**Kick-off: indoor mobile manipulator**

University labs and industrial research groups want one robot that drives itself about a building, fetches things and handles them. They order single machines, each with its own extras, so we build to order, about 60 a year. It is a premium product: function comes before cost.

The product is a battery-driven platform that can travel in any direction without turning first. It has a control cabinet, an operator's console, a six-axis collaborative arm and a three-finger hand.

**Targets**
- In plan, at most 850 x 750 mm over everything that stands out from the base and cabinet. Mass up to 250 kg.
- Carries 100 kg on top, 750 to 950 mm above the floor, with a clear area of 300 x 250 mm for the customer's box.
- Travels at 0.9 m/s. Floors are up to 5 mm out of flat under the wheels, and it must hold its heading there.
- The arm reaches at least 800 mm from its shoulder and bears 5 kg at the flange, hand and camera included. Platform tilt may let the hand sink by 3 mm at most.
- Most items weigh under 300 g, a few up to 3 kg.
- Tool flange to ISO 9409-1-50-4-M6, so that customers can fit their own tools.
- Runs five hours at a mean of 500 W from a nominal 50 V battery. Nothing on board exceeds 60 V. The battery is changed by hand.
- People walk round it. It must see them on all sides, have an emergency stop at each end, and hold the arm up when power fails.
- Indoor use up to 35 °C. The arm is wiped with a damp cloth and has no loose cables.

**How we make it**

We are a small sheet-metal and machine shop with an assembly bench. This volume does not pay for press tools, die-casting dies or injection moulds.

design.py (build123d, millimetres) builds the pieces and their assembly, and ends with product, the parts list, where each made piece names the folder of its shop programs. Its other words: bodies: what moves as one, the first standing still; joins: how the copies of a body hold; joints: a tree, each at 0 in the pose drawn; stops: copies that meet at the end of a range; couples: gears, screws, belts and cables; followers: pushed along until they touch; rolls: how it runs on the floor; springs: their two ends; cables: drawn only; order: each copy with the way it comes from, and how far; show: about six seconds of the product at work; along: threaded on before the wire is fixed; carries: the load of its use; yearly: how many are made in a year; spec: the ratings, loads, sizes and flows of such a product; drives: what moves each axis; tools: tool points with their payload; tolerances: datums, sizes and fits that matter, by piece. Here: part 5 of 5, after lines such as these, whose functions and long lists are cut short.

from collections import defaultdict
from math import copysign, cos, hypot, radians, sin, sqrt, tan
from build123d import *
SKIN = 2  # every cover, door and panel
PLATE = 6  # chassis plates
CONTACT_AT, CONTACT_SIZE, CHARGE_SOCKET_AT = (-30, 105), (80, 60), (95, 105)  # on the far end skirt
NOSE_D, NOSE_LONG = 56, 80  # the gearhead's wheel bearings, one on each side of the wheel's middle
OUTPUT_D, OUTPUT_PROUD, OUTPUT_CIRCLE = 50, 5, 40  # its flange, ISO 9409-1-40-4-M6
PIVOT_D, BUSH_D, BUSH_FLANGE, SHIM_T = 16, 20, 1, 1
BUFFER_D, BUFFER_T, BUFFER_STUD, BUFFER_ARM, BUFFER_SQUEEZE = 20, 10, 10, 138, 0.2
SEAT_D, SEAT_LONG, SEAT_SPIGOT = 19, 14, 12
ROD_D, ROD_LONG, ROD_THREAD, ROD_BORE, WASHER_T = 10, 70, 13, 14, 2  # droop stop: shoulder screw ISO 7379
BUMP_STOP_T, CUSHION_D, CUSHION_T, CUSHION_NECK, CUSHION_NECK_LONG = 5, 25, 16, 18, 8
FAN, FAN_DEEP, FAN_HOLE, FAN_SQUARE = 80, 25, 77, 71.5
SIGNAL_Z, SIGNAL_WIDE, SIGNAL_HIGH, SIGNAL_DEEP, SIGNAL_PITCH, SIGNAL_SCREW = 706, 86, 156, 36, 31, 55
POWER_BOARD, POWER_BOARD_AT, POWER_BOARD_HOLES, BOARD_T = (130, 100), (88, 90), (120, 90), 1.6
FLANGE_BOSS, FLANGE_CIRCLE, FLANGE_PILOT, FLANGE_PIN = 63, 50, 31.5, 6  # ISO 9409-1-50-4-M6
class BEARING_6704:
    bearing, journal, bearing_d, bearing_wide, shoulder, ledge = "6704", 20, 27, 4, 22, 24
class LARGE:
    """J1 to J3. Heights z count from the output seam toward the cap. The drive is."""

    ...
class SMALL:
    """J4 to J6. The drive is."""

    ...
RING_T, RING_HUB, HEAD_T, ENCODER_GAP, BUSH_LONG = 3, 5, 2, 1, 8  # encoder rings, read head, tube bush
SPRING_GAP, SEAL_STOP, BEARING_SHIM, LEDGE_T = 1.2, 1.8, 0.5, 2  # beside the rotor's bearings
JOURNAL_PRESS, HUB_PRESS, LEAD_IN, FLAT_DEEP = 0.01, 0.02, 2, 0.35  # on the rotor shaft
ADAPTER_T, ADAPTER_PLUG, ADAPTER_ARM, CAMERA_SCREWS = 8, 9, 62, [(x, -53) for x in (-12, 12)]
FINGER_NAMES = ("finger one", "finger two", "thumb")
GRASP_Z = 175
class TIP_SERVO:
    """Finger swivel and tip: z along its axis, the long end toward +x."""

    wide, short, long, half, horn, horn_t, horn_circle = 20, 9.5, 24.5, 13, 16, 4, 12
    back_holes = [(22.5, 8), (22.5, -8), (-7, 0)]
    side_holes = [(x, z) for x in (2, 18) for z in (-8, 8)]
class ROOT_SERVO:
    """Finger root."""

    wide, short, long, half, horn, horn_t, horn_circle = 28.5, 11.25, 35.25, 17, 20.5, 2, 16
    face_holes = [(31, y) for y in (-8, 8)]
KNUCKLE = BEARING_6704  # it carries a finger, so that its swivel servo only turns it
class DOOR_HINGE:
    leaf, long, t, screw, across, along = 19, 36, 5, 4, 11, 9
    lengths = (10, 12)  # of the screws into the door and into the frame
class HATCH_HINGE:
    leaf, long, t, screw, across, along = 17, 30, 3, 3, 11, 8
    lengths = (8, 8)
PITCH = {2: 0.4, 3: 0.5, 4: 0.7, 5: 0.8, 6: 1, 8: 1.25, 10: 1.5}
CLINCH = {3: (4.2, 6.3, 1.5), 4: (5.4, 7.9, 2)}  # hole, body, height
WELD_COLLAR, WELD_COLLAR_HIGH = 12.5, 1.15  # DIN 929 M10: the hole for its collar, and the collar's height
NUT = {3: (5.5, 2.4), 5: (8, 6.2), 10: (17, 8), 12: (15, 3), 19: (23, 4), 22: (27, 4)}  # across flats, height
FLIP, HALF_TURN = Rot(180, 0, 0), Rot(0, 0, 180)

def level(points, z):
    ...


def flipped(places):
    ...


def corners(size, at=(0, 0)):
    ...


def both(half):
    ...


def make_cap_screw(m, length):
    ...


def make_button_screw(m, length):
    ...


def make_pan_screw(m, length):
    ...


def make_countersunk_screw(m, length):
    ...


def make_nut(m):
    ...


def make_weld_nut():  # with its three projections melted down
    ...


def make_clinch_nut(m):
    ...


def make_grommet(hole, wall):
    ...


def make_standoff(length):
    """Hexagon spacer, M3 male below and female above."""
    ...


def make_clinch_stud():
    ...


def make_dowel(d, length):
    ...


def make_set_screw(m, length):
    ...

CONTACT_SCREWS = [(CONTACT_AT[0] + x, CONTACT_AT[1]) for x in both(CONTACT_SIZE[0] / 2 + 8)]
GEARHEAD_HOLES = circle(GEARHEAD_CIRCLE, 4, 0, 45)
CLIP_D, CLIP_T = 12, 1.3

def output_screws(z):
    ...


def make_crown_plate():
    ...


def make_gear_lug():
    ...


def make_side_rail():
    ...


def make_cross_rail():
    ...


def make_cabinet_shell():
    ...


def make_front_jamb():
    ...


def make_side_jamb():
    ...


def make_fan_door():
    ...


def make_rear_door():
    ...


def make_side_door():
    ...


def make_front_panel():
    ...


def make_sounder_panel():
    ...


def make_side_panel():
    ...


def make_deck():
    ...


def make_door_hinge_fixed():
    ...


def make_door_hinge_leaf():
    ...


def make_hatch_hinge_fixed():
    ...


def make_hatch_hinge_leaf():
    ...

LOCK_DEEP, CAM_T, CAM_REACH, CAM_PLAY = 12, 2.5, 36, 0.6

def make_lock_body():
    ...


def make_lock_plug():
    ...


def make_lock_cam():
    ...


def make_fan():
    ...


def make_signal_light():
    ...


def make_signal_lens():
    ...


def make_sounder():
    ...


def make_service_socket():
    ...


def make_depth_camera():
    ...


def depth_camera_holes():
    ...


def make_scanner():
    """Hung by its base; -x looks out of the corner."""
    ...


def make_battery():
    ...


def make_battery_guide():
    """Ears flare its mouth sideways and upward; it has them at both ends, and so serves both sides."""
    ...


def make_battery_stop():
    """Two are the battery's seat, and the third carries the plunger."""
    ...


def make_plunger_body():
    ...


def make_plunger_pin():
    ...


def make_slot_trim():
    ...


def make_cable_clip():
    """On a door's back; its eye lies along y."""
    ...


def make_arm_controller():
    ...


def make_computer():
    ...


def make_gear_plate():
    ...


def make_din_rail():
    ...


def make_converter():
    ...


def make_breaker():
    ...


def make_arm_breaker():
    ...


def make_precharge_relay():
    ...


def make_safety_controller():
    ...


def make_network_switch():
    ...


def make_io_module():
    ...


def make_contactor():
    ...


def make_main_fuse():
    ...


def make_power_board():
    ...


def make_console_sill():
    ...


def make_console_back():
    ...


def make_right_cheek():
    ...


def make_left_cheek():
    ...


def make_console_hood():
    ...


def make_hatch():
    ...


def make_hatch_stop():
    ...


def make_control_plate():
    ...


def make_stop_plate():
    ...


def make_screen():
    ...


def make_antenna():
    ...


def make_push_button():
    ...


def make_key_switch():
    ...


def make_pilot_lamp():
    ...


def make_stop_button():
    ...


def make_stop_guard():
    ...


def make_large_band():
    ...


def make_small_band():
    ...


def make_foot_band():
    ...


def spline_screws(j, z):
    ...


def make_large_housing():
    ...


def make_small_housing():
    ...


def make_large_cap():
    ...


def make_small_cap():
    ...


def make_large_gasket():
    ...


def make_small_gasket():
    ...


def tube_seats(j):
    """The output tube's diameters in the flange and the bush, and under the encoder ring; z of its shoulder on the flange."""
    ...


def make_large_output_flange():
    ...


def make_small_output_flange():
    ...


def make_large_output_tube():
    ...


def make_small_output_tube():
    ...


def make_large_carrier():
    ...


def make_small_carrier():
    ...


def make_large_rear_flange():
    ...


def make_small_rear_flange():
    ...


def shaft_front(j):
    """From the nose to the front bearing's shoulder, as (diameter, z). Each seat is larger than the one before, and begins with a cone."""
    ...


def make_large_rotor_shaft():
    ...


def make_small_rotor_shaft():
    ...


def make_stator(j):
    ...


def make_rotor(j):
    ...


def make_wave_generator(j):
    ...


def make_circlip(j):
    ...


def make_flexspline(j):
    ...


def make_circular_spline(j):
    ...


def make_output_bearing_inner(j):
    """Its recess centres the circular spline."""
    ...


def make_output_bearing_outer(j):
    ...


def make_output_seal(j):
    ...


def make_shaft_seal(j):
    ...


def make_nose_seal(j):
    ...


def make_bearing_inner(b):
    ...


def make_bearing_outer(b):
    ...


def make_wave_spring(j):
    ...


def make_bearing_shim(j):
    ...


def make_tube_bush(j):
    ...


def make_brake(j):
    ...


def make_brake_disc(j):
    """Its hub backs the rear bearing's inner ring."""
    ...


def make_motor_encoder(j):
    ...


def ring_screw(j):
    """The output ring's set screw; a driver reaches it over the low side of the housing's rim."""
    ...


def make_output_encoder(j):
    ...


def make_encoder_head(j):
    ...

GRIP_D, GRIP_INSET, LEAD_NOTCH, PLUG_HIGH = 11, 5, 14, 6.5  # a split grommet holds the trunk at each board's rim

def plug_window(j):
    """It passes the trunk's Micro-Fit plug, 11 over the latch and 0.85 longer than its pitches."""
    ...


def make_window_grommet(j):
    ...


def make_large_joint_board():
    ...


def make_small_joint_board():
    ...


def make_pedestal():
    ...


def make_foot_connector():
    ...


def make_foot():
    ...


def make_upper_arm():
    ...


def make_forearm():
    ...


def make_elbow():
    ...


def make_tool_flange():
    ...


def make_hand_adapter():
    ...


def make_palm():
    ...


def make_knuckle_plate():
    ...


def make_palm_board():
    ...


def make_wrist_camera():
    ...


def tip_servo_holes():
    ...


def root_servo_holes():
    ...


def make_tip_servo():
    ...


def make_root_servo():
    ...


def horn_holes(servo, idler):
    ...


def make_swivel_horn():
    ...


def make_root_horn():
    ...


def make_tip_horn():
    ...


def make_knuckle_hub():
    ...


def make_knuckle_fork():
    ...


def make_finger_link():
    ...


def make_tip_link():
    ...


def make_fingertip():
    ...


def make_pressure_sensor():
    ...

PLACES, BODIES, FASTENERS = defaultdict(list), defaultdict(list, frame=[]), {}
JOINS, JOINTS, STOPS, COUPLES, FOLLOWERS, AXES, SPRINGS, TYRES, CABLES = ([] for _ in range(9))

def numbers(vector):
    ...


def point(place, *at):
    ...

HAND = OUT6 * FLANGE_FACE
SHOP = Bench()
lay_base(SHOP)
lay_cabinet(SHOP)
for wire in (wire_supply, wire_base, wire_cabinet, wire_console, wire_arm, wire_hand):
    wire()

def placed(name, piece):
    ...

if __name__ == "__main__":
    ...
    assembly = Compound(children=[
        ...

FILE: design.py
        *placed("Clinch nut M4", make_clinch_nut(4)),  # Clinch nut M4
        *placed("Side rail", make_side_rail()),  # Side rail
        *placed("Cross rail", make_cross_rail()),  # Cross rail
        *placed("Gear lug", make_gear_lug()),  # Gear lug
        *placed("Crown plate", make_crown_plate()),  # Crown plate
        *placed("Weld nut M10", make_weld_nut()),  # Weld nut M10
        *placed("Cabinet shell", make_cabinet_shell()),  # Cabinet shell
        *placed("Side jamb", make_side_jamb()),  # Side jamb
        *placed("Front jamb", make_front_jamb()),  # Front jamb
        *placed("Grommet 60x5", make_grommet(60, 5)),  # Grommet 60x5
        *placed("Grommet 60x2", make_grommet(60, 2)),  # Grommet 60x2
        *placed("Slot trim", make_slot_trim()),  # Slot trim
        *placed("Scanner", make_scanner()),  # Scanner
        *placed("Cap screw M5x40, thread lock", make_cap_screw(5, 40)),  # Cap screw M5x40, thread lock
        *placed("Depth camera", make_depth_camera()),  # Depth camera
        *placed("Cap screw M4x12, thread lock", make_cap_screw(4, 12)),  # Cap screw M4x12, thread lock
        *placed("Battery guide", make_battery_guide()),  # Battery guide
        *placed("Battery stop", make_battery_stop()),  # Battery stop
        *placed("Plunger body", make_plunger_body()),  # Plunger body
        *placed("Plunger pin", make_plunger_pin()),  # Plunger pin
        *placed("Panel nut M12", make_nut(12)),  # Panel nut M12
        *placed("Button screw M5x10, thread lock", make_button_screw(5, 10)),  # Button screw M5x10, thread lock
        *placed("Charge contactor", make_contactor()),  # Charge contactor
        *placed("Cap screw M4x8, thread lock", make_cap_screw(4, 8)),  # Cap screw M4x8, thread lock
        *placed("Gear plate", make_gear_plate()),  # Gear plate
        *placed("Clinch nut M3", make_clinch_nut(3)),  # Clinch nut M3
        *placed("DIN rail", make_din_rail()),  # DIN rail
        *placed("Converter", make_converter()),  # Converter
        *placed("Breaker", make_breaker()),  # Breaker
        *placed("Arm breaker", make_arm_breaker()),  # Arm breaker
        *placed("Precharge relay", make_precharge_relay()),  # Precharge relay
        *placed("Safety controller", make_safety_controller()),  # Safety controller
        *placed("Network switch", make_network_switch()),  # Network switch
        *placed("IO module", make_io_module()),  # IO module
        *placed("Contactor", make_contactor()),  # Contactor
        *placed("Main fuse", make_main_fuse()),  # Main fuse
        *placed("Standoff 10", make_standoff(10)),  # Standoff 10
        *placed("Power board", make_power_board()),  # Power board
        *placed("Button screw M3x6", make_button_screw(3, 6)),  # Button screw M3x6
        *placed("Arm controller", make_arm_controller()),  # Arm controller
        *placed("Computer", make_computer()),  # Computer
        *placed("Deck", make_deck()),  # Deck
        *placed("Countersunk screw M5x16, thread lock", make_countersunk_screw(5, 16)),  # Countersunk screw M5x16, thread lock
        *placed("Cap screw M5x10, thread lock", make_cap_screw(5, 10)),  # Cap screw M5x10, thread lock
        *placed("Grommet 60x12", make_grommet(60, 12)),  # Grommet 60x12
        *placed("Dowel 8x20", make_dowel(8, 20)),  # Dowel 8x20
        *placed("Pedestal", make_pedestal()),  # Pedestal
        *placed("Cap screw M10x40, thread lock", make_cap_screw(10, 40)),  # Cap screw M10x40, thread lock
        *placed("Dowel", make_dowel(FLANGE_PIN, 10)),  # Dowel
        *placed("Foot connector", make_foot_connector()),  # Foot connector
        *placed("Foot", make_foot()),  # Foot
        *placed("Cap screw M8x30, thread lock", make_cap_screw(8, 30)),  # Cap screw M8x30, thread lock
        *placed("Large housing", make_large_housing()),  # Large housing
        *placed("Large carrier", make_large_carrier()),  # Large carrier
        *placed("Large stator", make_stator(LARGE)),  # Large stator
        *placed("Large shaft seal", make_shaft_seal(LARGE)),  # Large shaft seal
        *placed("Dowel 3x8", make_dowel(3, 8)),  # Dowel 3x8
        *placed("Large flexspline", make_flexspline(LARGE)),  # Large flexspline
        *placed("Large output bearing outer", make_output_bearing_outer(LARGE)),  # Large output bearing outer
        *placed("Large output bearing inner", make_output_bearing_inner(LARGE)),  # Large output bearing inner
        *placed("Cap screw M4x40, thread lock", make_cap_screw(4, 40)),  # Cap screw M4x40, thread lock
        *placed("Large rotor shaft", make_large_rotor_shaft()),  # Large rotor shaft
        *placed("Large rotor", make_rotor(LARGE)),  # Large rotor
        *placed("Large front bearing inner", make_bearing_inner(LARGE.front)),  # Large front bearing inner
        *placed("Large front bearing outer", make_bearing_outer(LARGE.front)),  # Large front bearing outer
        *placed("Large bearing inner", make_bearing_inner(LARGE.rear)),  # Large bearing inner
        *placed("Large bearing outer", make_bearing_outer(LARGE.rear)),  # Large bearing outer
        *placed("Large bearing shim", make_bearing_shim(LARGE)),  # Large bearing shim
        *placed("Large tube bush", make_tube_bush(LARGE)),  # Large tube bush
        *placed("Large wave spring", make_wave_spring(LARGE)),  # Large wave spring
        *placed("Large rear flange", make_large_rear_flange()),  # Large rear flange
        *placed("Cap screw M3x12, thread lock", make_cap_screw(3, 12)),  # Cap screw M3x12, thread lock
        *placed("Large wave generator", make_wave_generator(LARGE)),  # Large wave generator
        *placed("Large circlip", make_circlip(LARGE)),  # Large circlip
        *placed("Large circular spline", make_circular_spline(LARGE)),  # Large circular spline
        *placed("Large output seal", make_output_seal(LARGE)),  # Large output seal
        *placed("Large output flange", make_large_output_flange()),  # Large output flange
        *placed("Large nose seal", make_nose_seal(LARGE)),  # Large nose seal
        *placed("Large output tube", make_large_output_tube()),  # Large output tube
        *placed("Dowel 4x8", make_dowel(4, 8)),  # Dowel 4x8
        *placed("Cap screw M4x30, thread lock", make_cap_screw(4, 30)),  # Cap screw M4x30, thread lock
        *placed("Large brake", make_brake(LARGE)),  # Large brake
        *placed("Large brake disc", make_brake_disc(LARGE)),  # Large brake disc
        *placed("Large motor encoder", make_motor_encoder(LARGE)),  # Large motor encoder
        *placed("Large encoder head", make_encoder_head(LARGE)),  # Large encoder head
        *placed("Cap screw M3x30, thread lock", make_cap_screw(3, 30)),  # Cap screw M3x30, thread lock
        *placed("Large output encoder", make_output_encoder(LARGE)),  # Large output encoder
        *placed("Set screw M3x4, thread lock", make_set_screw(3, 4)),  # Set screw M3x4, thread lock
        *placed("Standoff 35", make_standoff(35)),  # Standoff 35
        *placed("Large joint board", make_large_joint_board()),  # Large joint board
        *placed("Large window grommet", make_window_grommet(LARGE)),  # Large window grommet
        *placed("Grommet 11x1.6", make_grommet(GRIP_D, BOARD_T)),  # Grommet 11x1.6
        *placed("Standoff 12", make_standoff(12)),  # Standoff 12
        *placed("Countersunk screw M4x12, thread lock", make_countersunk_screw(4, 12)),  # Countersunk screw M4x12, thread lock
        *placed("Foot band", make_foot_band()),  # Foot band
        *placed("Large band", make_large_band()),  # Large band
        *placed("Upper arm", make_upper_arm()),  # Upper arm
        *placed("Elbow", make_elbow()),  # Elbow
        *placed("Forearm", make_forearm()),  # Forearm
        *placed("Countersunk screw M3x8, thread lock", make_countersunk_screw(3, 8)),  # Countersunk screw M3x8, thread lock
        *placed("Small band", make_small_band()),  # Small band
        *placed("Small housing", make_small_housing()),  # Small housing
        *placed("Small carrier", make_small_carrier()),  # Small carrier
        *placed("Small stator", make_stator(SMALL)),  # Small stator
        *placed("Small shaft seal", make_shaft_seal(SMALL)),  # Small shaft seal
        *placed("Small flexspline", make_flexspline(SMALL)),  # Small flexspline
        *placed("Small output bearing outer", make_output_bearing_outer(SMALL)),  # Small output bearing outer
        *placed("Small output bearing inner", make_output_bearing_inner(SMALL)),  # Small output bearing inner
        *placed("Small rotor shaft", make_small_rotor_shaft()),  # Small rotor shaft
        *placed("Small rotor", make_rotor(SMALL)),  # Small rotor
        *placed("Small front bearing inner", make_bearing_inner(SMALL.front)),  # Small front bearing inner
        *placed("Small front bearing outer", make_bearing_outer(SMALL.front)),  # Small front bearing outer
        *placed("Small bearing inner", make_bearing_inner(SMALL.rear)),  # Small bearing inner
        *placed("Small bearing outer", make_bearing_outer(SMALL.rear)),  # Small bearing outer
        *placed("Small bearing shim", make_bearing_shim(SMALL)),  # Small bearing shim
        *placed("Small tube bush", make_tube_bush(SMALL)),  # Small tube bush
        *placed("Small wave spring", make_wave_spring(SMALL)),  # Small wave spring
        *placed("Small rear flange", make_small_rear_flange()),  # Small rear flange
        *placed("Small wave generator", make_wave_generator(SMALL)),  # Small wave generator
        *placed("Small circlip", make_circlip(SMALL)),  # Small circlip
        *placed("Small circular spline", make_circular_spline(SMALL)),  # Small circular spline
        *placed("Small output seal", make_output_seal(SMALL)),  # Small output seal
        *placed("Small output flange", make_small_output_flange()),  # Small output flange
        *placed("Small nose seal", make_nose_seal(SMALL)),  # Small nose seal
        *placed("Small output tube", make_small_output_tube()),  # Small output tube
        *placed("Cap screw M3x25, thread lock", make_cap_screw(3, 25)),  # Cap screw M3x25, thread lock
        *placed("Small brake", make_brake(SMALL)),  # Small brake
        *placed("Small brake disc", make_brake_disc(SMALL)),  # Small brake disc
        *placed("Small motor encoder", make_motor_encoder(SMALL)),  # Small motor encoder
        *placed("Small encoder head", make_encoder_head(SMALL)),  # Small encoder head
        *placed("Small output encoder", make_output_encoder(SMALL)),  # Small output encoder
        *placed("Standoff 30", make_standoff(30)),  # Standoff 30
        *placed("Small joint board", make_small_joint_board()),  # Small joint board
        *placed("Small window grommet", make_window_grommet(SMALL)),  # Small window grommet
        *placed("Standoff 13", make_standoff(13)),  # Standoff 13
        *placed("Tool flange", make_tool_flange()),  # Tool flange
        *placed("Hand adapter", make_hand_adapter()),  # Hand adapter
        *placed("Cap screw M6x20, thread lock", make_cap_screw(6, 20)),  # Cap screw M6x20, thread lock
        *placed("Wrist camera", make_wrist_camera()),  # Wrist camera
        *placed("Cap screw M4x16, thread lock", make_cap_screw(4, 16)),  # Cap screw M4x16, thread lock
        *placed("Palm", make_palm()),  # Palm
        *placed("Grommet 7x3", make_grommet(7, 3)),  # Grommet 7x3
        *placed("Grommet 8x5", make_grommet(8, 5)),  # Grommet 8x5
        *placed("Tip servo", make_tip_servo()),  # Tip servo
        *placed("Swivel horn", make_swivel_horn()),  # Swivel horn
        *placed("Pan screw M2x8", make_pan_screw(2, 8)),  # Pan screw M2x8
        *placed("Cap screw M2x3, thread lock", make_cap_screw(2, 3)),  # Cap screw M2x3, thread lock
        *placed("Knuckle plate", make_knuckle_plate()),  # Knuckle plate
        *placed("Countersunk screw M3x40, thread lock", make_countersunk_screw(3, 40)),  # Countersunk screw M3x40, thread lock
        *placed("Tip link", make_tip_link()),  # Tip link
        *placed("Tip horn", make_tip_horn()),  # Tip horn
        *placed("Pan screw M2x6", make_pan_screw(2, 6)),  # Pan screw M2x6
        *placed("Pressure sensor", make_pressure_sensor()),  # Pressure sensor
        *placed("Fingertip", make_fingertip()),  # Fingertip
        *placed("Knuckle hub", make_knuckle_hub()),  # Knuckle hub
        *placed("Knuckle bearing inner", make_bearing_inner(KNUCKLE)),  # Knuckle bearing inner
        *placed("Knuckle bearing outer", make_bearing_outer(KNUCKLE)),  # Knuckle bearing outer
        *placed("Knuckle fork", make_knuckle_fork()),  # Knuckle fork
        *placed("Pan screw M2x5", make_pan_screw(2, 5)),  # Pan screw M2x5
        *placed("Root servo", make_root_servo()),  # Root servo
        *placed("Root horn", make_root_horn()),  # Root horn
        *placed("Pan screw M2x3", make_pan_screw(2, 3)),  # Pan screw M2x3
        *placed("Finger link", make_finger_link()),  # Finger link
        *placed("Standoff 20", make_standoff(20)),  # Standoff 20
        *placed("Palm board", make_palm_board()),  # Palm board
        *placed("Large gasket", make_large_gasket()),  # Large gasket
        *placed("Large cap", make_large_cap()),  # Large cap
        *placed("Small gasket", make_small_gasket()),  # Small gasket
        *placed("Small cap", make_small_cap()),  # Small cap
        *placed("Console sill", make_console_sill()),  # Console sill
        *placed("Console back", make_console_back()),  # Console back
        *placed("Right cheek", make_right_cheek()),  # Right cheek
        *placed("Left cheek", make_left_cheek()),  # Left cheek
        *placed("Console hood", make_console_hood()),  # Console hood
        *placed("Hatch stop", make_hatch_stop()),  # Hatch stop
        *placed("Clinch stud", make_clinch_stud()),  # Clinch stud
        *placed("Antenna", make_antenna()),  # Antenna
        *placed("Screen", make_screen()),  # Screen
        *placed("Nut M3", make_nut(3)),  # Nut M3
        *placed("Control plate", make_control_plate()),  # Control plate
        *placed("Key switch", make_key_switch()),  # Key switch
        *placed("Push button", make_push_button()),  # Push button
        *placed("Pilot lamp", make_pilot_lamp()),  # Pilot lamp
        *placed("Stop plate", make_stop_plate()),  # Stop plate
        *placed("Stop guard", make_stop_guard()),  # Stop guard
        *placed("Stop button", make_stop_button()),  # Stop button
        *placed("Hatch", make_hatch()),  # Hatch
        *placed("Hatch hinge fixed", make_hatch_hinge_fixed()),  # Hatch hinge fixed
        *placed("Hatch hinge leaf", make_hatch_hinge_leaf()),  # Hatch hinge leaf
        *placed("Lock body", make_lock_body()),  # Lock body
        *placed("Lock plug", make_lock_plug()),  # Lock plug
        *placed("Lock nut M19", make_nut(19)),  # Lock nut M19
        *placed("Lock cam", make_lock_cam()),  # Lock cam
        *placed("Battery", make_battery()),  # Battery
        *placed("Button screw M6x10", make_button_screw(6, 10)),  # Button screw M6x10
        *placed("Front panel", make_front_panel()),  # Front panel
        *placed("Service socket", make_service_socket()),  # Service socket
        *placed("Sounder panel", make_sounder_panel()),  # Sounder panel
        *placed("Sounder", make_sounder()),  # Sounder
        *placed("Side panel", make_side_panel()),  # Side panel
        *placed("Fan door", make_fan_door()),  # Fan door
        *placed("Door hinge fixed", make_door_hinge_fixed()),  # Door hinge fixed
        *placed("Door hinge leaf", make_door_hinge_leaf()),  # Door hinge leaf
        *placed("Countersunk screw M4x10, thread lock", make_countersunk_screw(4, 10)),  # Countersunk screw M4x10, thread lock
        *placed("Cable clip", make_cable_clip()),  # Cable clip
        *placed("Fan", make_fan()),  # Fan
        *placed("Rear door", make_rear_door()),  # Rear door
        *placed("Side door", make_side_door()),  # Side door
        *placed("Signal light", make_signal_light()),  # Signal light
        *placed("Red lens", make_signal_lens()),  # Red lens
        *placed("Yellow lens", make_signal_lens()),  # Yellow lens
        *placed("Green lens", make_signal_lens()),  # Green lens
        *placed("Button screw M4x10", make_button_screw(4, 10)),  # Button screw M4x10
    ])

WHITE, BLUE, GREY, BLACK = "#f2f3f5 paint", "#1d4a8c paint", "#7b7c7e paint", "#1b1b1c paint"
DARK, STEEL, ALUMINIUM = "#1c1c1e plastic", "steel", "aluminium"
S235, DC01, AL6061, AL5052, A356 = "mild steel S235", "steel DC01", "aluminium 6061-T6", "aluminium 5052-H32", "aluminium A356"


def made(material, finish, *names):
    return {name: {"folder": name.lower().replace(" ", "_"), "material": material, "finish": finish} for name in names}


def sized(*names):
    return [f"{j.name} {name}" for name in names for j in (LARGE, SMALL)]


def bought(title, grams, finish=DARK, material=None, threads=None, **more):
    return {"bought": title, "grams": grams, "finish": finish, **({"material": material} if material else {}), **({"threads": threads} if threads else {}), **more}


def threads(places, d, depth, pitch=None, male=False):
    return [{"male": male, "d": d, "pitch": pitch or PITCH[d], "from": numbers(p.position), "to": numbers(point(p, 0, 0, -depth))} for p in places]


def panel_thread(d):
    return threads([Location()], d, 12, 1, True)


def panel_nut(d):
    return bought(f"panel nut M{d}x1", round(d * d / 80), "nickel", "brass C360", threads([FLIP], d, NUT[d][1], 1))


def edge_guard(hole, wall):
    return bought(f"rubber grommet for a {hole:g} mm hole in a {wall:g} mm wall", round(hole * (wall + 3) / 110, 1), "black rubber", "rubber EPDM")


def spacer(length):
    ends = threads([Location()], 3, 5, male=True) + threads([Pos(0, 0, length)], 3, 7)
    return bought(f"steel hexagon spacer M3 x {length}, male and female", round(0.2 * length, 1), "zinc steel", "free-cutting steel 11SMnPb30", ends)


def bearing_rings(name, b):
    rings = {"inner": 2.4, "outer": 3.5}  # grams of the thin one
    thin = f"sealed thin-section ball bearing {b.bearing}, {b.journal}x{b.bearing_d}x{b.bearing_wide}"
    return {f"{name} {ring}": bought(thin, grams, STEEL, "bearing steel 100Cr6") if b is BEARING_6704 else {"bought": "BEARING " + b.bearing} for ring, grams in rings.items()}

def joint_parts(j):
    g, gear = j.grams, f"strain wave gear set, hat type, size {j.size}, ratio 100"
    motor = f"frameless brushless motor {j.stator} mm, 48 V, {j.motor_torque} N m"
    output = f"crossed roller bearing {j.cup + 4}x{j.gear}x{j.z_brim - j.z_race + 1}, class P5, with mounting holes and a {j.spline} recess matched to the spline within 0.01"
    brake = f"spring-applied disc brake 48 V 7 W, {j.brake_torque} N m"
    parts = {
        "stator": bought(motor, g["stator"], "copper", "electrical steel M270-35A"),
        "rotor": bought(motor, g["rotor"], STEEL, "steel C45"),
        "wave generator": bought(gear, g["wave"], STEEL, "bearing steel 100Cr6"),
        "flexspline": bought(gear, g["flex"], STEEL, "alloy steel 42CrMo4"),
        "circular spline": bought(gear, g["spline"], STEEL, "ductile iron"),
        "output bearing inner": bought(output, g["inner"], STEEL, "bearing steel 100Cr6", threads(spline_screws(j, j.z_race), j.spline_screw[0], j.z_brim - j.z_race - 1)),
        "output bearing outer": bought(output, g["outer"], STEEL, "bearing steel 100Cr6"),
        "output seal": bought(f"radial lip seal {j.land}x{j.gear}x{j.seal_wide}", 6, "black rubber", "rubber NBR"),
        "shaft seal": bought(f"radial lip seal {j.track}x{j.seal_d}x{j.shaft_seal_wide}", 2, "black rubber", "rubber NBR"),
        "nose seal": bought(f"radial lip seal {j.nose}x{j.nose_seal}x{j.shaft_seal_wide}", 2, "black rubber", "rubber NBR"),
        "circlip": bought(f"circlip DIN 471 {j.hub}x{j.clip_t}", round(j.hub**2 / 330, 1), "blackened steel", "spring steel", flexible=True),
        **bearing_rings("front bearing", j.front),
        **bearing_rings("bearing", j.rear),
        "bearing shim": bought(f"shim rings {j.rear.ledge}x{j.rear.bearing_d}, chosen at assembly to nip the outer ring by 0.02", round(j.rear.bearing_d**2 / 1400, 1), STEEL, "spring steel"),
        "wave spring": bought(f"wave spring washer for bearing {j.front.bearing}, free height 2", round(j.front.bearing_d**2 / 2000, 1), STEEL, "spring steel", flexible=True),
        "tube bush": bought(f"plain bush {tube_seats(j)[0]}x{j.shaft_bore}x{BUSH_LONG}, greased, bore D11 once pressed in", 1, "white plastic", "acetal (POM)"),
        "window grommet": bought("split oval rubber grommet for a {}x{} mm hole in a 1.6 mm wall".format(*plug_window(j)), 1, "black rubber", "rubber EPDM"),
        "brake": bought(brake, g["brake"], "blackened steel", S235),
        "brake disc": bought(brake, g["disc"], STEEL, "steel C45"),
        "motor encoder": bought(f"incremental magnetic encoder ring {j.encoder} mm", 14, STEEL, "stainless steel 430"),
        "output encoder": bought(f"absolute magnetic encoder ring {j.encoder} mm, 20 bit, on a hub", 22, STEEL, "stainless steel 430", threads([ring_screw(j)], 3, 3.9)),
        "encoder head": bought(f"two-sided encoder read head {j.brake} mm, 3.3 V", 12, "green plastic"),
    }
    return {f"{j.name} {name}": part for name, part in parts.items()}


def joint_seats(j):
    """The seats that centre the motor on the gear, within 0.03 at their limits, and the faces that keep the wave spring pressed and the encoder's gaps."""
    def drawing(face, register, fits, places):
        features = [{"at": [0, d / 2, z], "size": size, "ra": 1.6} for d, z, size in (register, *fits)] + [{"at": [0, d / 2, z], "place": 0.05} for d, z in places]
        return {"general": "ISO 2768-mK", "datums": [[0, face[0] / 2, face[1]], [0, register[0] / 2, register[1]]], "features": features}

    middle, seat, (tube, _, shoulder), a, b = (j.z_carrier + j.z_seat) / 2, (j.gear - 4, j.z_seat), tube_seats(j), j.front, j.rear
    front, rear = j.z_front_bearing + a.bearing_wide / 2, j.z_rear_bearing + b.bearing_wide / 2
    shaft_fits = [(b.journal + JOURNAL_PRESS, rear, "h5"), (j.hub + HUB_PRESS, (j.z_wave + j.z_race) / 2, "h5")]  # k5 on the bearings' bore, n5 on the wave generator's
    drawings = {
        "housing": drawing(seat, (j.gear, middle, j.gear_fit), [], []),
        "carrier": drawing(seat, (j.gear, middle, "js6"), [(a.bearing_d, front, "H6"), (j.stator, j.z_rear - 1.2, "H7")], [(a.bearing_d - 1.5, j.z_front_bearing - SPRING_GAP), (j.stator + 4, j.z_rear)]),
        "rear flange": drawing((j.stator + 4, j.z_rear), (j.stator, j.z_rear - 0.8, "h6"), [(b.bearing_d, rear, "H7")], [(b.bearing_d - 1.5, j.z_rear_bearing - BEARING_SHIM), (j.brake, j.z_brake)]),
        "rotor shaft": drawing((a.shoulder - 1, shaft_front(j)[-1][1]), (a.journal + JOURNAL_PRESS, front, "h5"), shaft_fits, [(b.shoulder - 1, j.z_rear_bearing)]),
        "output flange": drawing((j.cup, j.z_spline), (j.spline, j.z_spline + 0.8, "H7"), [(tube, shoulder - 1.5, "H7")], [(j.nose - 1, shoulder)]),
    }
    return {f"{j.name} {name}": sizes for name, sizes in drawings.items()}


# With 100 kg on deck a wheel bears 790 N, and twice that on a diagonal; the brakes stop it at 2 m/s2, and lengthwise it would tip at 2.8, or at 2.2 with the load in the clear area
GEARMOTOR = "wheel servo gearmotor 48 V 400 W, planetary gearbox 20:1, 24 N m, with flange output on wheel bearings for 3500 N, encoder and brake of 12 N m at the wheel"
ROLLER = "mecanum roller 28x55, urethane 90 A on an aluminium core, with two needle bearings between two bronze thrust washers, on a hardened sleeve"
SMALL_SERVO, BIG_SERVO = "smart servo 12 V, 288.35:1, 0.92 N m, with encoder", "smart servo 12 V, 159.59:1, 1.6 N m, with encoder"
PLUNGER = "index plunger M12x1, pin 6, stroke 8, with its own spring"
SIGNAL, LOCK = "wall signal light, three tiers, 24 V 3 W", "quarter-turn key lock 19 mm, with its own stops and detent"

PIECES = {
    **made(S235, BLACK, "Chassis top", "Chassis ring", "Pivot web", "Cross web", "Stanchion", "Spring seat"),
    **made(AL5052, ALUMINIUM, "Belly pan"),
    **made(AL5052, BLUE, "Base cover", "Base lid", "End skirt", "Charging skirt", "Base panel"),
    **made("acrylic", "#ffffff plastic", "Corner lens"),
    **made("free-cutting steel 11SMnPb30", "blackened steel", "Post", "Knuckle hub"),
    **made(AL6061, ALUMINIUM, "Wheel carrier", "Wheel hub", *sized("output flange", "carrier", "rear flange")),
    **made("alloy steel 42CrMo4", "blackened steel", "Pivot pin"),
    **made("spring steel", "blackened steel", "Carrier spring"),
    **made("structural steel S500MC", "zinc steel", "Right wheel disc", "Left wheel disc"),
    **made(S235, WHITE, "Cabinet floor", "Crown plate", "Upright", "Side rail", "Cross rail", "Front jamb", "Side jamb", "Console sill", "Hatch stop", "Gear lug"),
    **made(DC01, WHITE, "Shelf", "Cabinet shell", "Console back", "Right cheek", "Left cheek", "Console hood", "Hatch", "Stop plate"),
    **made(DC01, WHITE, "Fan door", "Rear door", "Side door", "Front panel", "Sounder panel", "Side panel"),
    **made("galvanised steel DX51D", "zinc steel", "Battery guide", "Battery stop", "Gear plate"),
    **made(AL6061, WHITE, "Deck", "Pedestal"),
    **made(AL5052, "#98999a paint", "Control plate"),
    **made(A356, GREY, *sized("housing"), "Upper arm", "Elbow", "Forearm"),
    **made(AL6061, GREY, *sized("cap"), "Foot", "Tool flange"),
    **made("silicone", "#7b7c7e rubber", *sized("band"), "Foot band"),
    **made("foam", "#6a6b6d rubber", *sized("gasket")),  # closed-cell EPDM
    **made("alloy steel 42CrMo4", STEEL, *sized("rotor shaft")),
    **made("stainless steel 304", "stainless steel", *sized("output tube")),
    **made("FR4", "green", *sized("joint board"), "Power board", "Palm board"),
    **made(AL6061, BLACK, "Hand adapter", "Palm", "Knuckle plate"),
    **made(AL5052, BLACK, "Knuckle fork", "Finger link"),
    **made("PA12", DARK, "Tip link"),
    **made("silicone", "#e6e6e8 rubber", "Fingertip"),
    **made(S235, BLACK, "Rocker web"),
    **made(AL6061, ALUMINIUM, "Rocker beam"),
    **joint_parts(LARGE),
    **joint_parts(SMALL),
    **{name: {"bought": standard} for name, standard in FASTENERS.items()},
    **{name: spacer(int(name.split()[1])) for name in PLACES if name.startswith("Standoff")},
    "Nut M3": {"bought": "ISO4032 M3"},
    "Lock nut M5": {"bought": "ISO7040 M5"},
    **{f"Clinch nut M{m}": {"bought": f"CLINCH M{m}"} for m in CLINCH},
    "Pivot clip": {"bought": f"DIN6799 {CLIP_D}"},
    "Clinch stud": {"bought": "STUD M3x10"},
    "Dowel": {"bought": f"ISO2338 {FLANGE_PIN}x10"},
    **{name: {"bought": "ISO2338 " + name.split()[1]} for name in PLACES if name.startswith("Dowel ")},
    "Weld nut M10": bought("hexagon weld nut DIN 929 M10", 10, STEEL, S235, threads([Pos(0, 0, NUT[10][1])], 10, NUT[10][1] + WELD_COLLAR_HIGH)),
    "Panel nut M12": panel_nut(12),
    "Lock nut M19": panel_nut(19),
    "Panel nut M22": panel_nut(22),
    "Stop rod": bought(f"shoulder screw ISO 7379 {ROD_D}x{ROD_LONG}, M8", 58, "blackened steel", "alloy steel 42CrMo4", threads([Pos(0, 0, -ROD_LONG)], 8, ROD_THREAD, male=True)),
    "Buffer": bought(f"urethane buffer {BUFFER_D}x{BUFFER_T}, 90 Shore A, 1300 N/mm, with M6 stud", 9, "#c9962e rubber", "TPU", threads([Location()], 6, BUFFER_STUD, male=True)),
    "Bump stop": bought(f"urethane buffer {BUFFER_D}x{BUMP_STOP_T}, 90 Shore A, with M6 stud", 7, "#c9962e rubber", "TPU", threads([Location()], 6, BUFFER_STUD, male=True)),
    "Rocker cushion": bought(f"shouldered urethane bush {CUSHION_D}x{ROD_BORE}x{CUSHION_T}, neck {CUSHION_NECK}, 90 Shore A, 800 N/mm", 7, "#c9962e rubber", "TPU"),
    "Stop washer": {"bought": "ISO7089 M10"},
    "Plunger body": bought(PLUNGER, 14, "zinc steel", "free-cutting steel 11SMnPb30", panel_thread(12)),
    "Plunger pin": bought(PLUNGER, 12, DARK, "stainless steel 304"),
    **bearing_rings("Knuckle bearing", KNUCKLE),
    "Foot connector": bought("in-line plug and socket, Micro-Fit 3.0, 14 ways, in a self-adhesive holder", 14, DARK, "PA6"),
    "Pivot bush": bought(f"flanged solid bronze bush {PIVOT_D}x{BUSH_D}x12, with graphite plugs", 13, "bronze", "phosphor bronze"),
    "Pivot shim": bought(f"shim rings DIN 988 {PIVOT_D}x22, chosen at assembly for 0.2 of end play", 1.4, STEEL, "spring steel"),
    "Roller": bought(ROLLER, 38, "#3a3a3c rubber", "TPU"),
    "Roller sleeve": bought(ROLLER, 19, STEEL, "bearing steel 100Cr6"),
    **{name: edge_guard(*map(float, name.split()[1].split("x"))) for name in PLACES if name.startswith("Grommet")},
    "Slot trim": bought("rubber edge trim for 2 mm sheet, by the metre", 7, "black rubber", "rubber EPDM"),
    "Cable clip": bought("self-adhesive stand-off cable clip", 3, "white plastic", "PA6"),
    "Gearmotor": bought(GEARMOTOR, 3850, BLACK, AL6061, threads(GEARHEAD_HOLES, 6, 13)),
    "Gearmotor shaft": bought(GEARMOTOR, 600, STEEL, "alloy steel 42CrMo4", threads(output_screws(NOSE_LONG + OUTPUT_PROUD), 6, 12)),
    "Wheel drive": bought("servo drive 48 V (up to 75), 10 A, 30 A peak, with 24 V logic supply, brake output and safe torque off", 330, ALUMINIUM),
    "Bumper": bought("rubber edge bumper profile 22x16, by the metre", 750, "#111112 rubber", "rubber EPDM"),
    "Light strip": bought("LED strip 24 V 1.5 W in a silicone sleeve", 6, "white plastic"),  # bonded face on with clear silicone
    "Charging contacts": bought("charging contact block, two poles, 60 V 45 A", 260, DARK, None, threads(level([(x - CONTACT_AT[0], 0) for x, _ in CONTACT_SCREWS], -SKIN), 3, 8)),
    "Charge socket": bought("charging socket 60 V 25 A with cap", 60, DARK, None, panel_thread(22)),
    "Service socket": bought("USB service socket with cap", 25, "#3a3a3c plastic", None, panel_thread(22)),
    "Sounder": bought("voice sounder 24 V 3 W", 180, DARK, None, panel_thread(22)),
    "Scanner": bought("safety laser scanner 275 degrees, 24 V 4 W, with Ethernet", 670),
    "Depth camera": bought("depth camera, USB, 5 V 2 W", 75, "#5b2f38 plastic", None, threads(depth_camera_holes(), 4, 8)),
    "Battery": bought("lithium-ion battery 50 V 50 Ah in a steel case, with two folding handles, protection board, thermistor and wake contact", 20000, "#30343a paint"),
    "Arm controller": bought("arm controller 48 V (up to 75) with separate logic supply, a 24 V 6 A output from it, safe brake output and brake chopper", 7500, "#45484d paint"),
    "Computer": bought("fanless navigation computer 24 V 60 W", 3200, ALUMINIUM),
    "DIN rail": bought("top-hat rail EN 60715 35x7.5", 110, "zinc steel", "galvanised steel DX51D"),
    "Converter": bought("DC-DC converter 48 V (up to 75) to 24 V, 240 W, limited to 10 A, with rail clip", 760, ALUMINIUM),
    "Breaker": bought("DC circuit breaker 10 A 72 V, with rail clip", 120, "#d8d8d8 plastic"),
    "Arm breaker": bought("DC circuit breaker 6 A 72 V, with rail clip", 120, "#d8d8d8 plastic"),
    "Precharge relay": bought("precharge relay with 22 ohm resistor and forced contacts, coil 24 V, with rail clip", 160, "#8a8c8e plastic"),
    "Safety controller": bought("safety controller 24 V, with rail clip", 420, "#e8c21c plastic"),
    "Network switch": bought("Ethernet switch and radio 24 V, with rail clip", 320, "#3b5a80 plastic"),
    "IO module": bought("input and output module 24 V, with rail clip", 190, "#c8c8c8 plastic"),
    **dict.fromkeys(("Contactor", "Charge contactor"), bought("DC contactor 100 A, coil 24 V with suppressor", 190)),
    "Main fuse": bought("fuse 40 A 80 V in its holder", 110),
    "Fan": bought("fan 80x25, 24 V 2 W, with M3 inserts", 80, DARK, None, threads(level(corners((FAN_SQUARE, FAN_SQUARE)), 0), 3, 10)),
    "Signal light": bought(SIGNAL, 220, "#f4f4f6 plastic", "ABS", threads(flipped(level([(0, v) for v in both(SIGNAL_SCREW)], 0)), 4, 10)),
    **{colour + " lens": bought(SIGNAL, 14, shade + " plastic", "PC") for colour, shade in (("Red", "#f0362e"), ("Yellow", "#f5e92a"), ("Green", "#4be03a"))},
    **{f"{size} hinge {part}": bought(f"torque hinge {2 * h.leaf}x{h.long}", grams, "chrome", "zinc") for size, h, grams in (("Door", DOOR_HINGE, 26), ("Hatch", HATCH_HINGE, 11)) for part in ("fixed", "leaf")},
    "Lock body": bought(LOCK, 30, "chrome", "zinc", panel_thread(19)),
    "Lock plug": bought(LOCK, 14, "chrome", "zinc", threads([Pos(0, 0, -LOCK_DEEP - CAM_T - 0.3) * FLIP], 4, 8)),
    "Lock cam": bought("cranked cam 36 mm for a quarter-turn lock", 14, "zinc steel", S235),
    "Screen": bought("touch screen 10 inch, 24 V 8 W", 800, "#0e0e0f plastic"),
    "Antenna": bought("patch antenna 2.4 and 5 GHz", 110, "#ffffff plastic", "ASA"),
    "Push button": bought("push button 22 mm, 24 V", 40, "chrome", None, panel_thread(22)),
    "Key switch": bought("key switch 22 mm, 24 V", 55, "chrome", None, panel_thread(22)),
    "Pilot lamp": bought("pilot lamp 12 mm, 24 V", 8, "chrome", None, panel_thread(12)),
    "Stop button": bought("emergency stop button 40 mm, two opening contacts", 60, "#e0282e plastic", None, panel_thread(22)),
    "Stop guard": bought("guard for a 22 mm stop button", 40, "#dda824 plastic", "PA6"),
    "Wrist camera": bought("wrist camera with single-pair Ethernet, 12 V 4 W", 240, "#141415 plastic", None, threads(level(CAMERA_SCREWS, 0), 4, 8)),
    "Tip servo": bought(SMALL_SERVO, 20, DARK, None, threads(tip_servo_holes(), 2, 4.5)),
    "Swivel horn": bought(SMALL_SERVO, 3, DARK, None, threads(horn_holes(TIP_SERVO, False), 2, TIP_SERVO.horn_t - 0.1)),
    "Tip horn": bought(SMALL_SERVO, 4, DARK, None, threads(horn_holes(TIP_SERVO, True), 2, TIP_SERVO.horn_t - 0.1)),
    "Root servo": bought(BIG_SERVO, 59, DARK, None, threads(root_servo_holes(), 2, 4.5)),
    "Root horn": bought(BIG_SERVO, 6, DARK, None, threads(horn_holes(ROOT_SERVO, True), 2, ROOT_SERVO.horn_t - 0.1)),
    "Pressure sensor": bought("fingertip pressure sensor 30 to 125 kPa", 1, "green plastic"),
}

PIECES["Spring seat"]["threads"] = threads([Pos(0, 0, PLATE - 1)], 8, SEAT_LONG + PLATE - 1)
GRASP = {**{f"{name} root": 22 for name in FINGER_NAMES}, **{f"{name} tip": -15 for name in FINGER_NAMES}}

product = {
    "name": "Mecanum mobile manipulator with cobot arm and three-finger hand",
    "yearly": 60,
    "pieces": PIECES,
    "bodies": dict(BODIES),
    "joins": JOINS,
    "joints": JOINTS,
    "stops": STOPS,
    "couples": COUPLES,
    "followers": FOLLOWERS,
    "springs": SPRINGS,
    "drives": AXES,
    "tools": [{"on": "Palm-1", "at": numbers(point(HAND, 0, 0, GRASP_Z)), "payload_kg": 5}],
    "rolls": {"along": [1, 0, 0], "wheels": TYRES},  # it also travels sideways and turns on the spot
    "carries": [{"on": ["Deck-1"], "newtons": 1000}],  # the platform's 100 kg
    # Rails: 50 V (58.8 charged) from the battery through the 40 A fuse, on 6 mm2. From there: the drive bus, 40 A, behind two contactors in series and
    #   the power board's 80 V fuses (15 A a wheel, 20 A the arm); the arm controller's logic supply through its 6 A breaker, ahead of the contactors,
    #   from which the controller makes the arm's standing supply, 24 V 6 A; 24 V 10 A from the converter, through its 10 A breaker. Each joint board
    #   makes 12 V and 3.3 V from the standing supply, and the palm board 12 V 5 A for each finger. Nothing exceeds 60 V, and there is no mains.
    # Switching on: the left key closes the battery's wake contact by a pair of its own, which the battery feeds; the converter starts; the precharge
    #   relay fills the drive bus in half a second; the contactors close. The battery's data lead goes to the IO module.
    # Charging: the socket has its own lead to the battery's protected input. The bare docking contacts reach it on 10 mm2 through the charge
    #   contactor, which the safety controller closes only while the dock answers by radio.
    # Wheels: each motor, brake and encoder to its wheel drive by one hybrid cable; 2 x 2.5 mm2 from the power board; 24 V for logic, a switched 24 V
    #   for the brakes, CAN and safe torque off in one cable from the safety controller, drive to drive.
    # Arm: controller to the connector under the foot, on to J1's board, and board to board through the output tubes, in loose PTFE cores. The drive
    #   bus takes four 0.75 mm2 cores and contacts a pole as far as J3 (22 A; the controller keeps it to 20 A) and three beyond; the standing supply
    #   and the brake feed one each; CAN and Ethernet a twisted pair of 0.14 mm2 each. The bundle is 6.4 across, and fills 42% of the grommets and 35%
    #   of the small tubes. A tube's loom is pinned once, at the bench, and stays with its joint. Its plugs pass the links, the branches and the
    #   boards' windows, so a board, a joint or the arm comes off by unplugging. Each board takes its motor (19 A at peak in a large joint, 7 A in
    #   a small one), its brake (pulsed to 48 V, with a diode) and the read head of both encoders by keyed plugs under the cap.
    # Hand: 24 V (5.3 A with all servos stalled) and CAN from J6's board to the palm board, which feeds the camera and one servo bus a finger (3.2 A at stall: swivel,
    #   root, tip, then the pressure sensor). The camera's Ethernet pair runs through all boards to the arm controller and on to the switch.
    # Stops: both scanners and both stop buttons go to the safety controller in two channels. A scanner halts wheels and arm under power. A button
    #   ramps them down at 1.5 m/s2, then both contactors, the enables and both brake feeds drop. Controller, encoders and hand stay powered, so
    #   the grip holds.
    # Freeing: with the contactors open, the right key gives back the brake feeds; while held, one button then lifts the wheels' brakes and
    #   another the brake of the arm joint chosen on the screen. With a flat battery, a charger in the socket feeds this.
    # 24 V: fans from the converter; signal lights, light strips, sounder, buttons and lamp on the IO module; screen, depth cameras and service
    #   socket on the computer; both scanners' measurements and the antennas on the switch and its radio.
    "cables": CABLES,
    "tolerances": {**joint_seats(LARGE), **joint_seats(SMALL), "together": [["Deck", "Pedestal"]]},
    "order": SHOP.steps,
    "show": [
        {"move": {"roll": 500}, "seconds": 1.3},
        {"move": {"J1": -60, "J2": 40, "J3": 5, "J4": -28, "J5": 5, "J6": 90}, "seconds": 1.5},
        {"move": GRASP, "seconds": 0.5},
        {"move": {"J1": 50, "J2": 0, "J3": -25, "J4": 30, "J5": 60, "J6": -280}, "seconds": 2},
        {"move": {name: 0 for name in GRASP}, "seconds": 0.5},
        {"move": {"roll": 0, **{f"J{k}": 0 for k in range(1, 7)}}, "seconds": 1.6},
    ],
    "spec": {
        "grams": 195000,
        "volts": 50,
        "watts": 500,
        "run_hours": 5,
    },
}
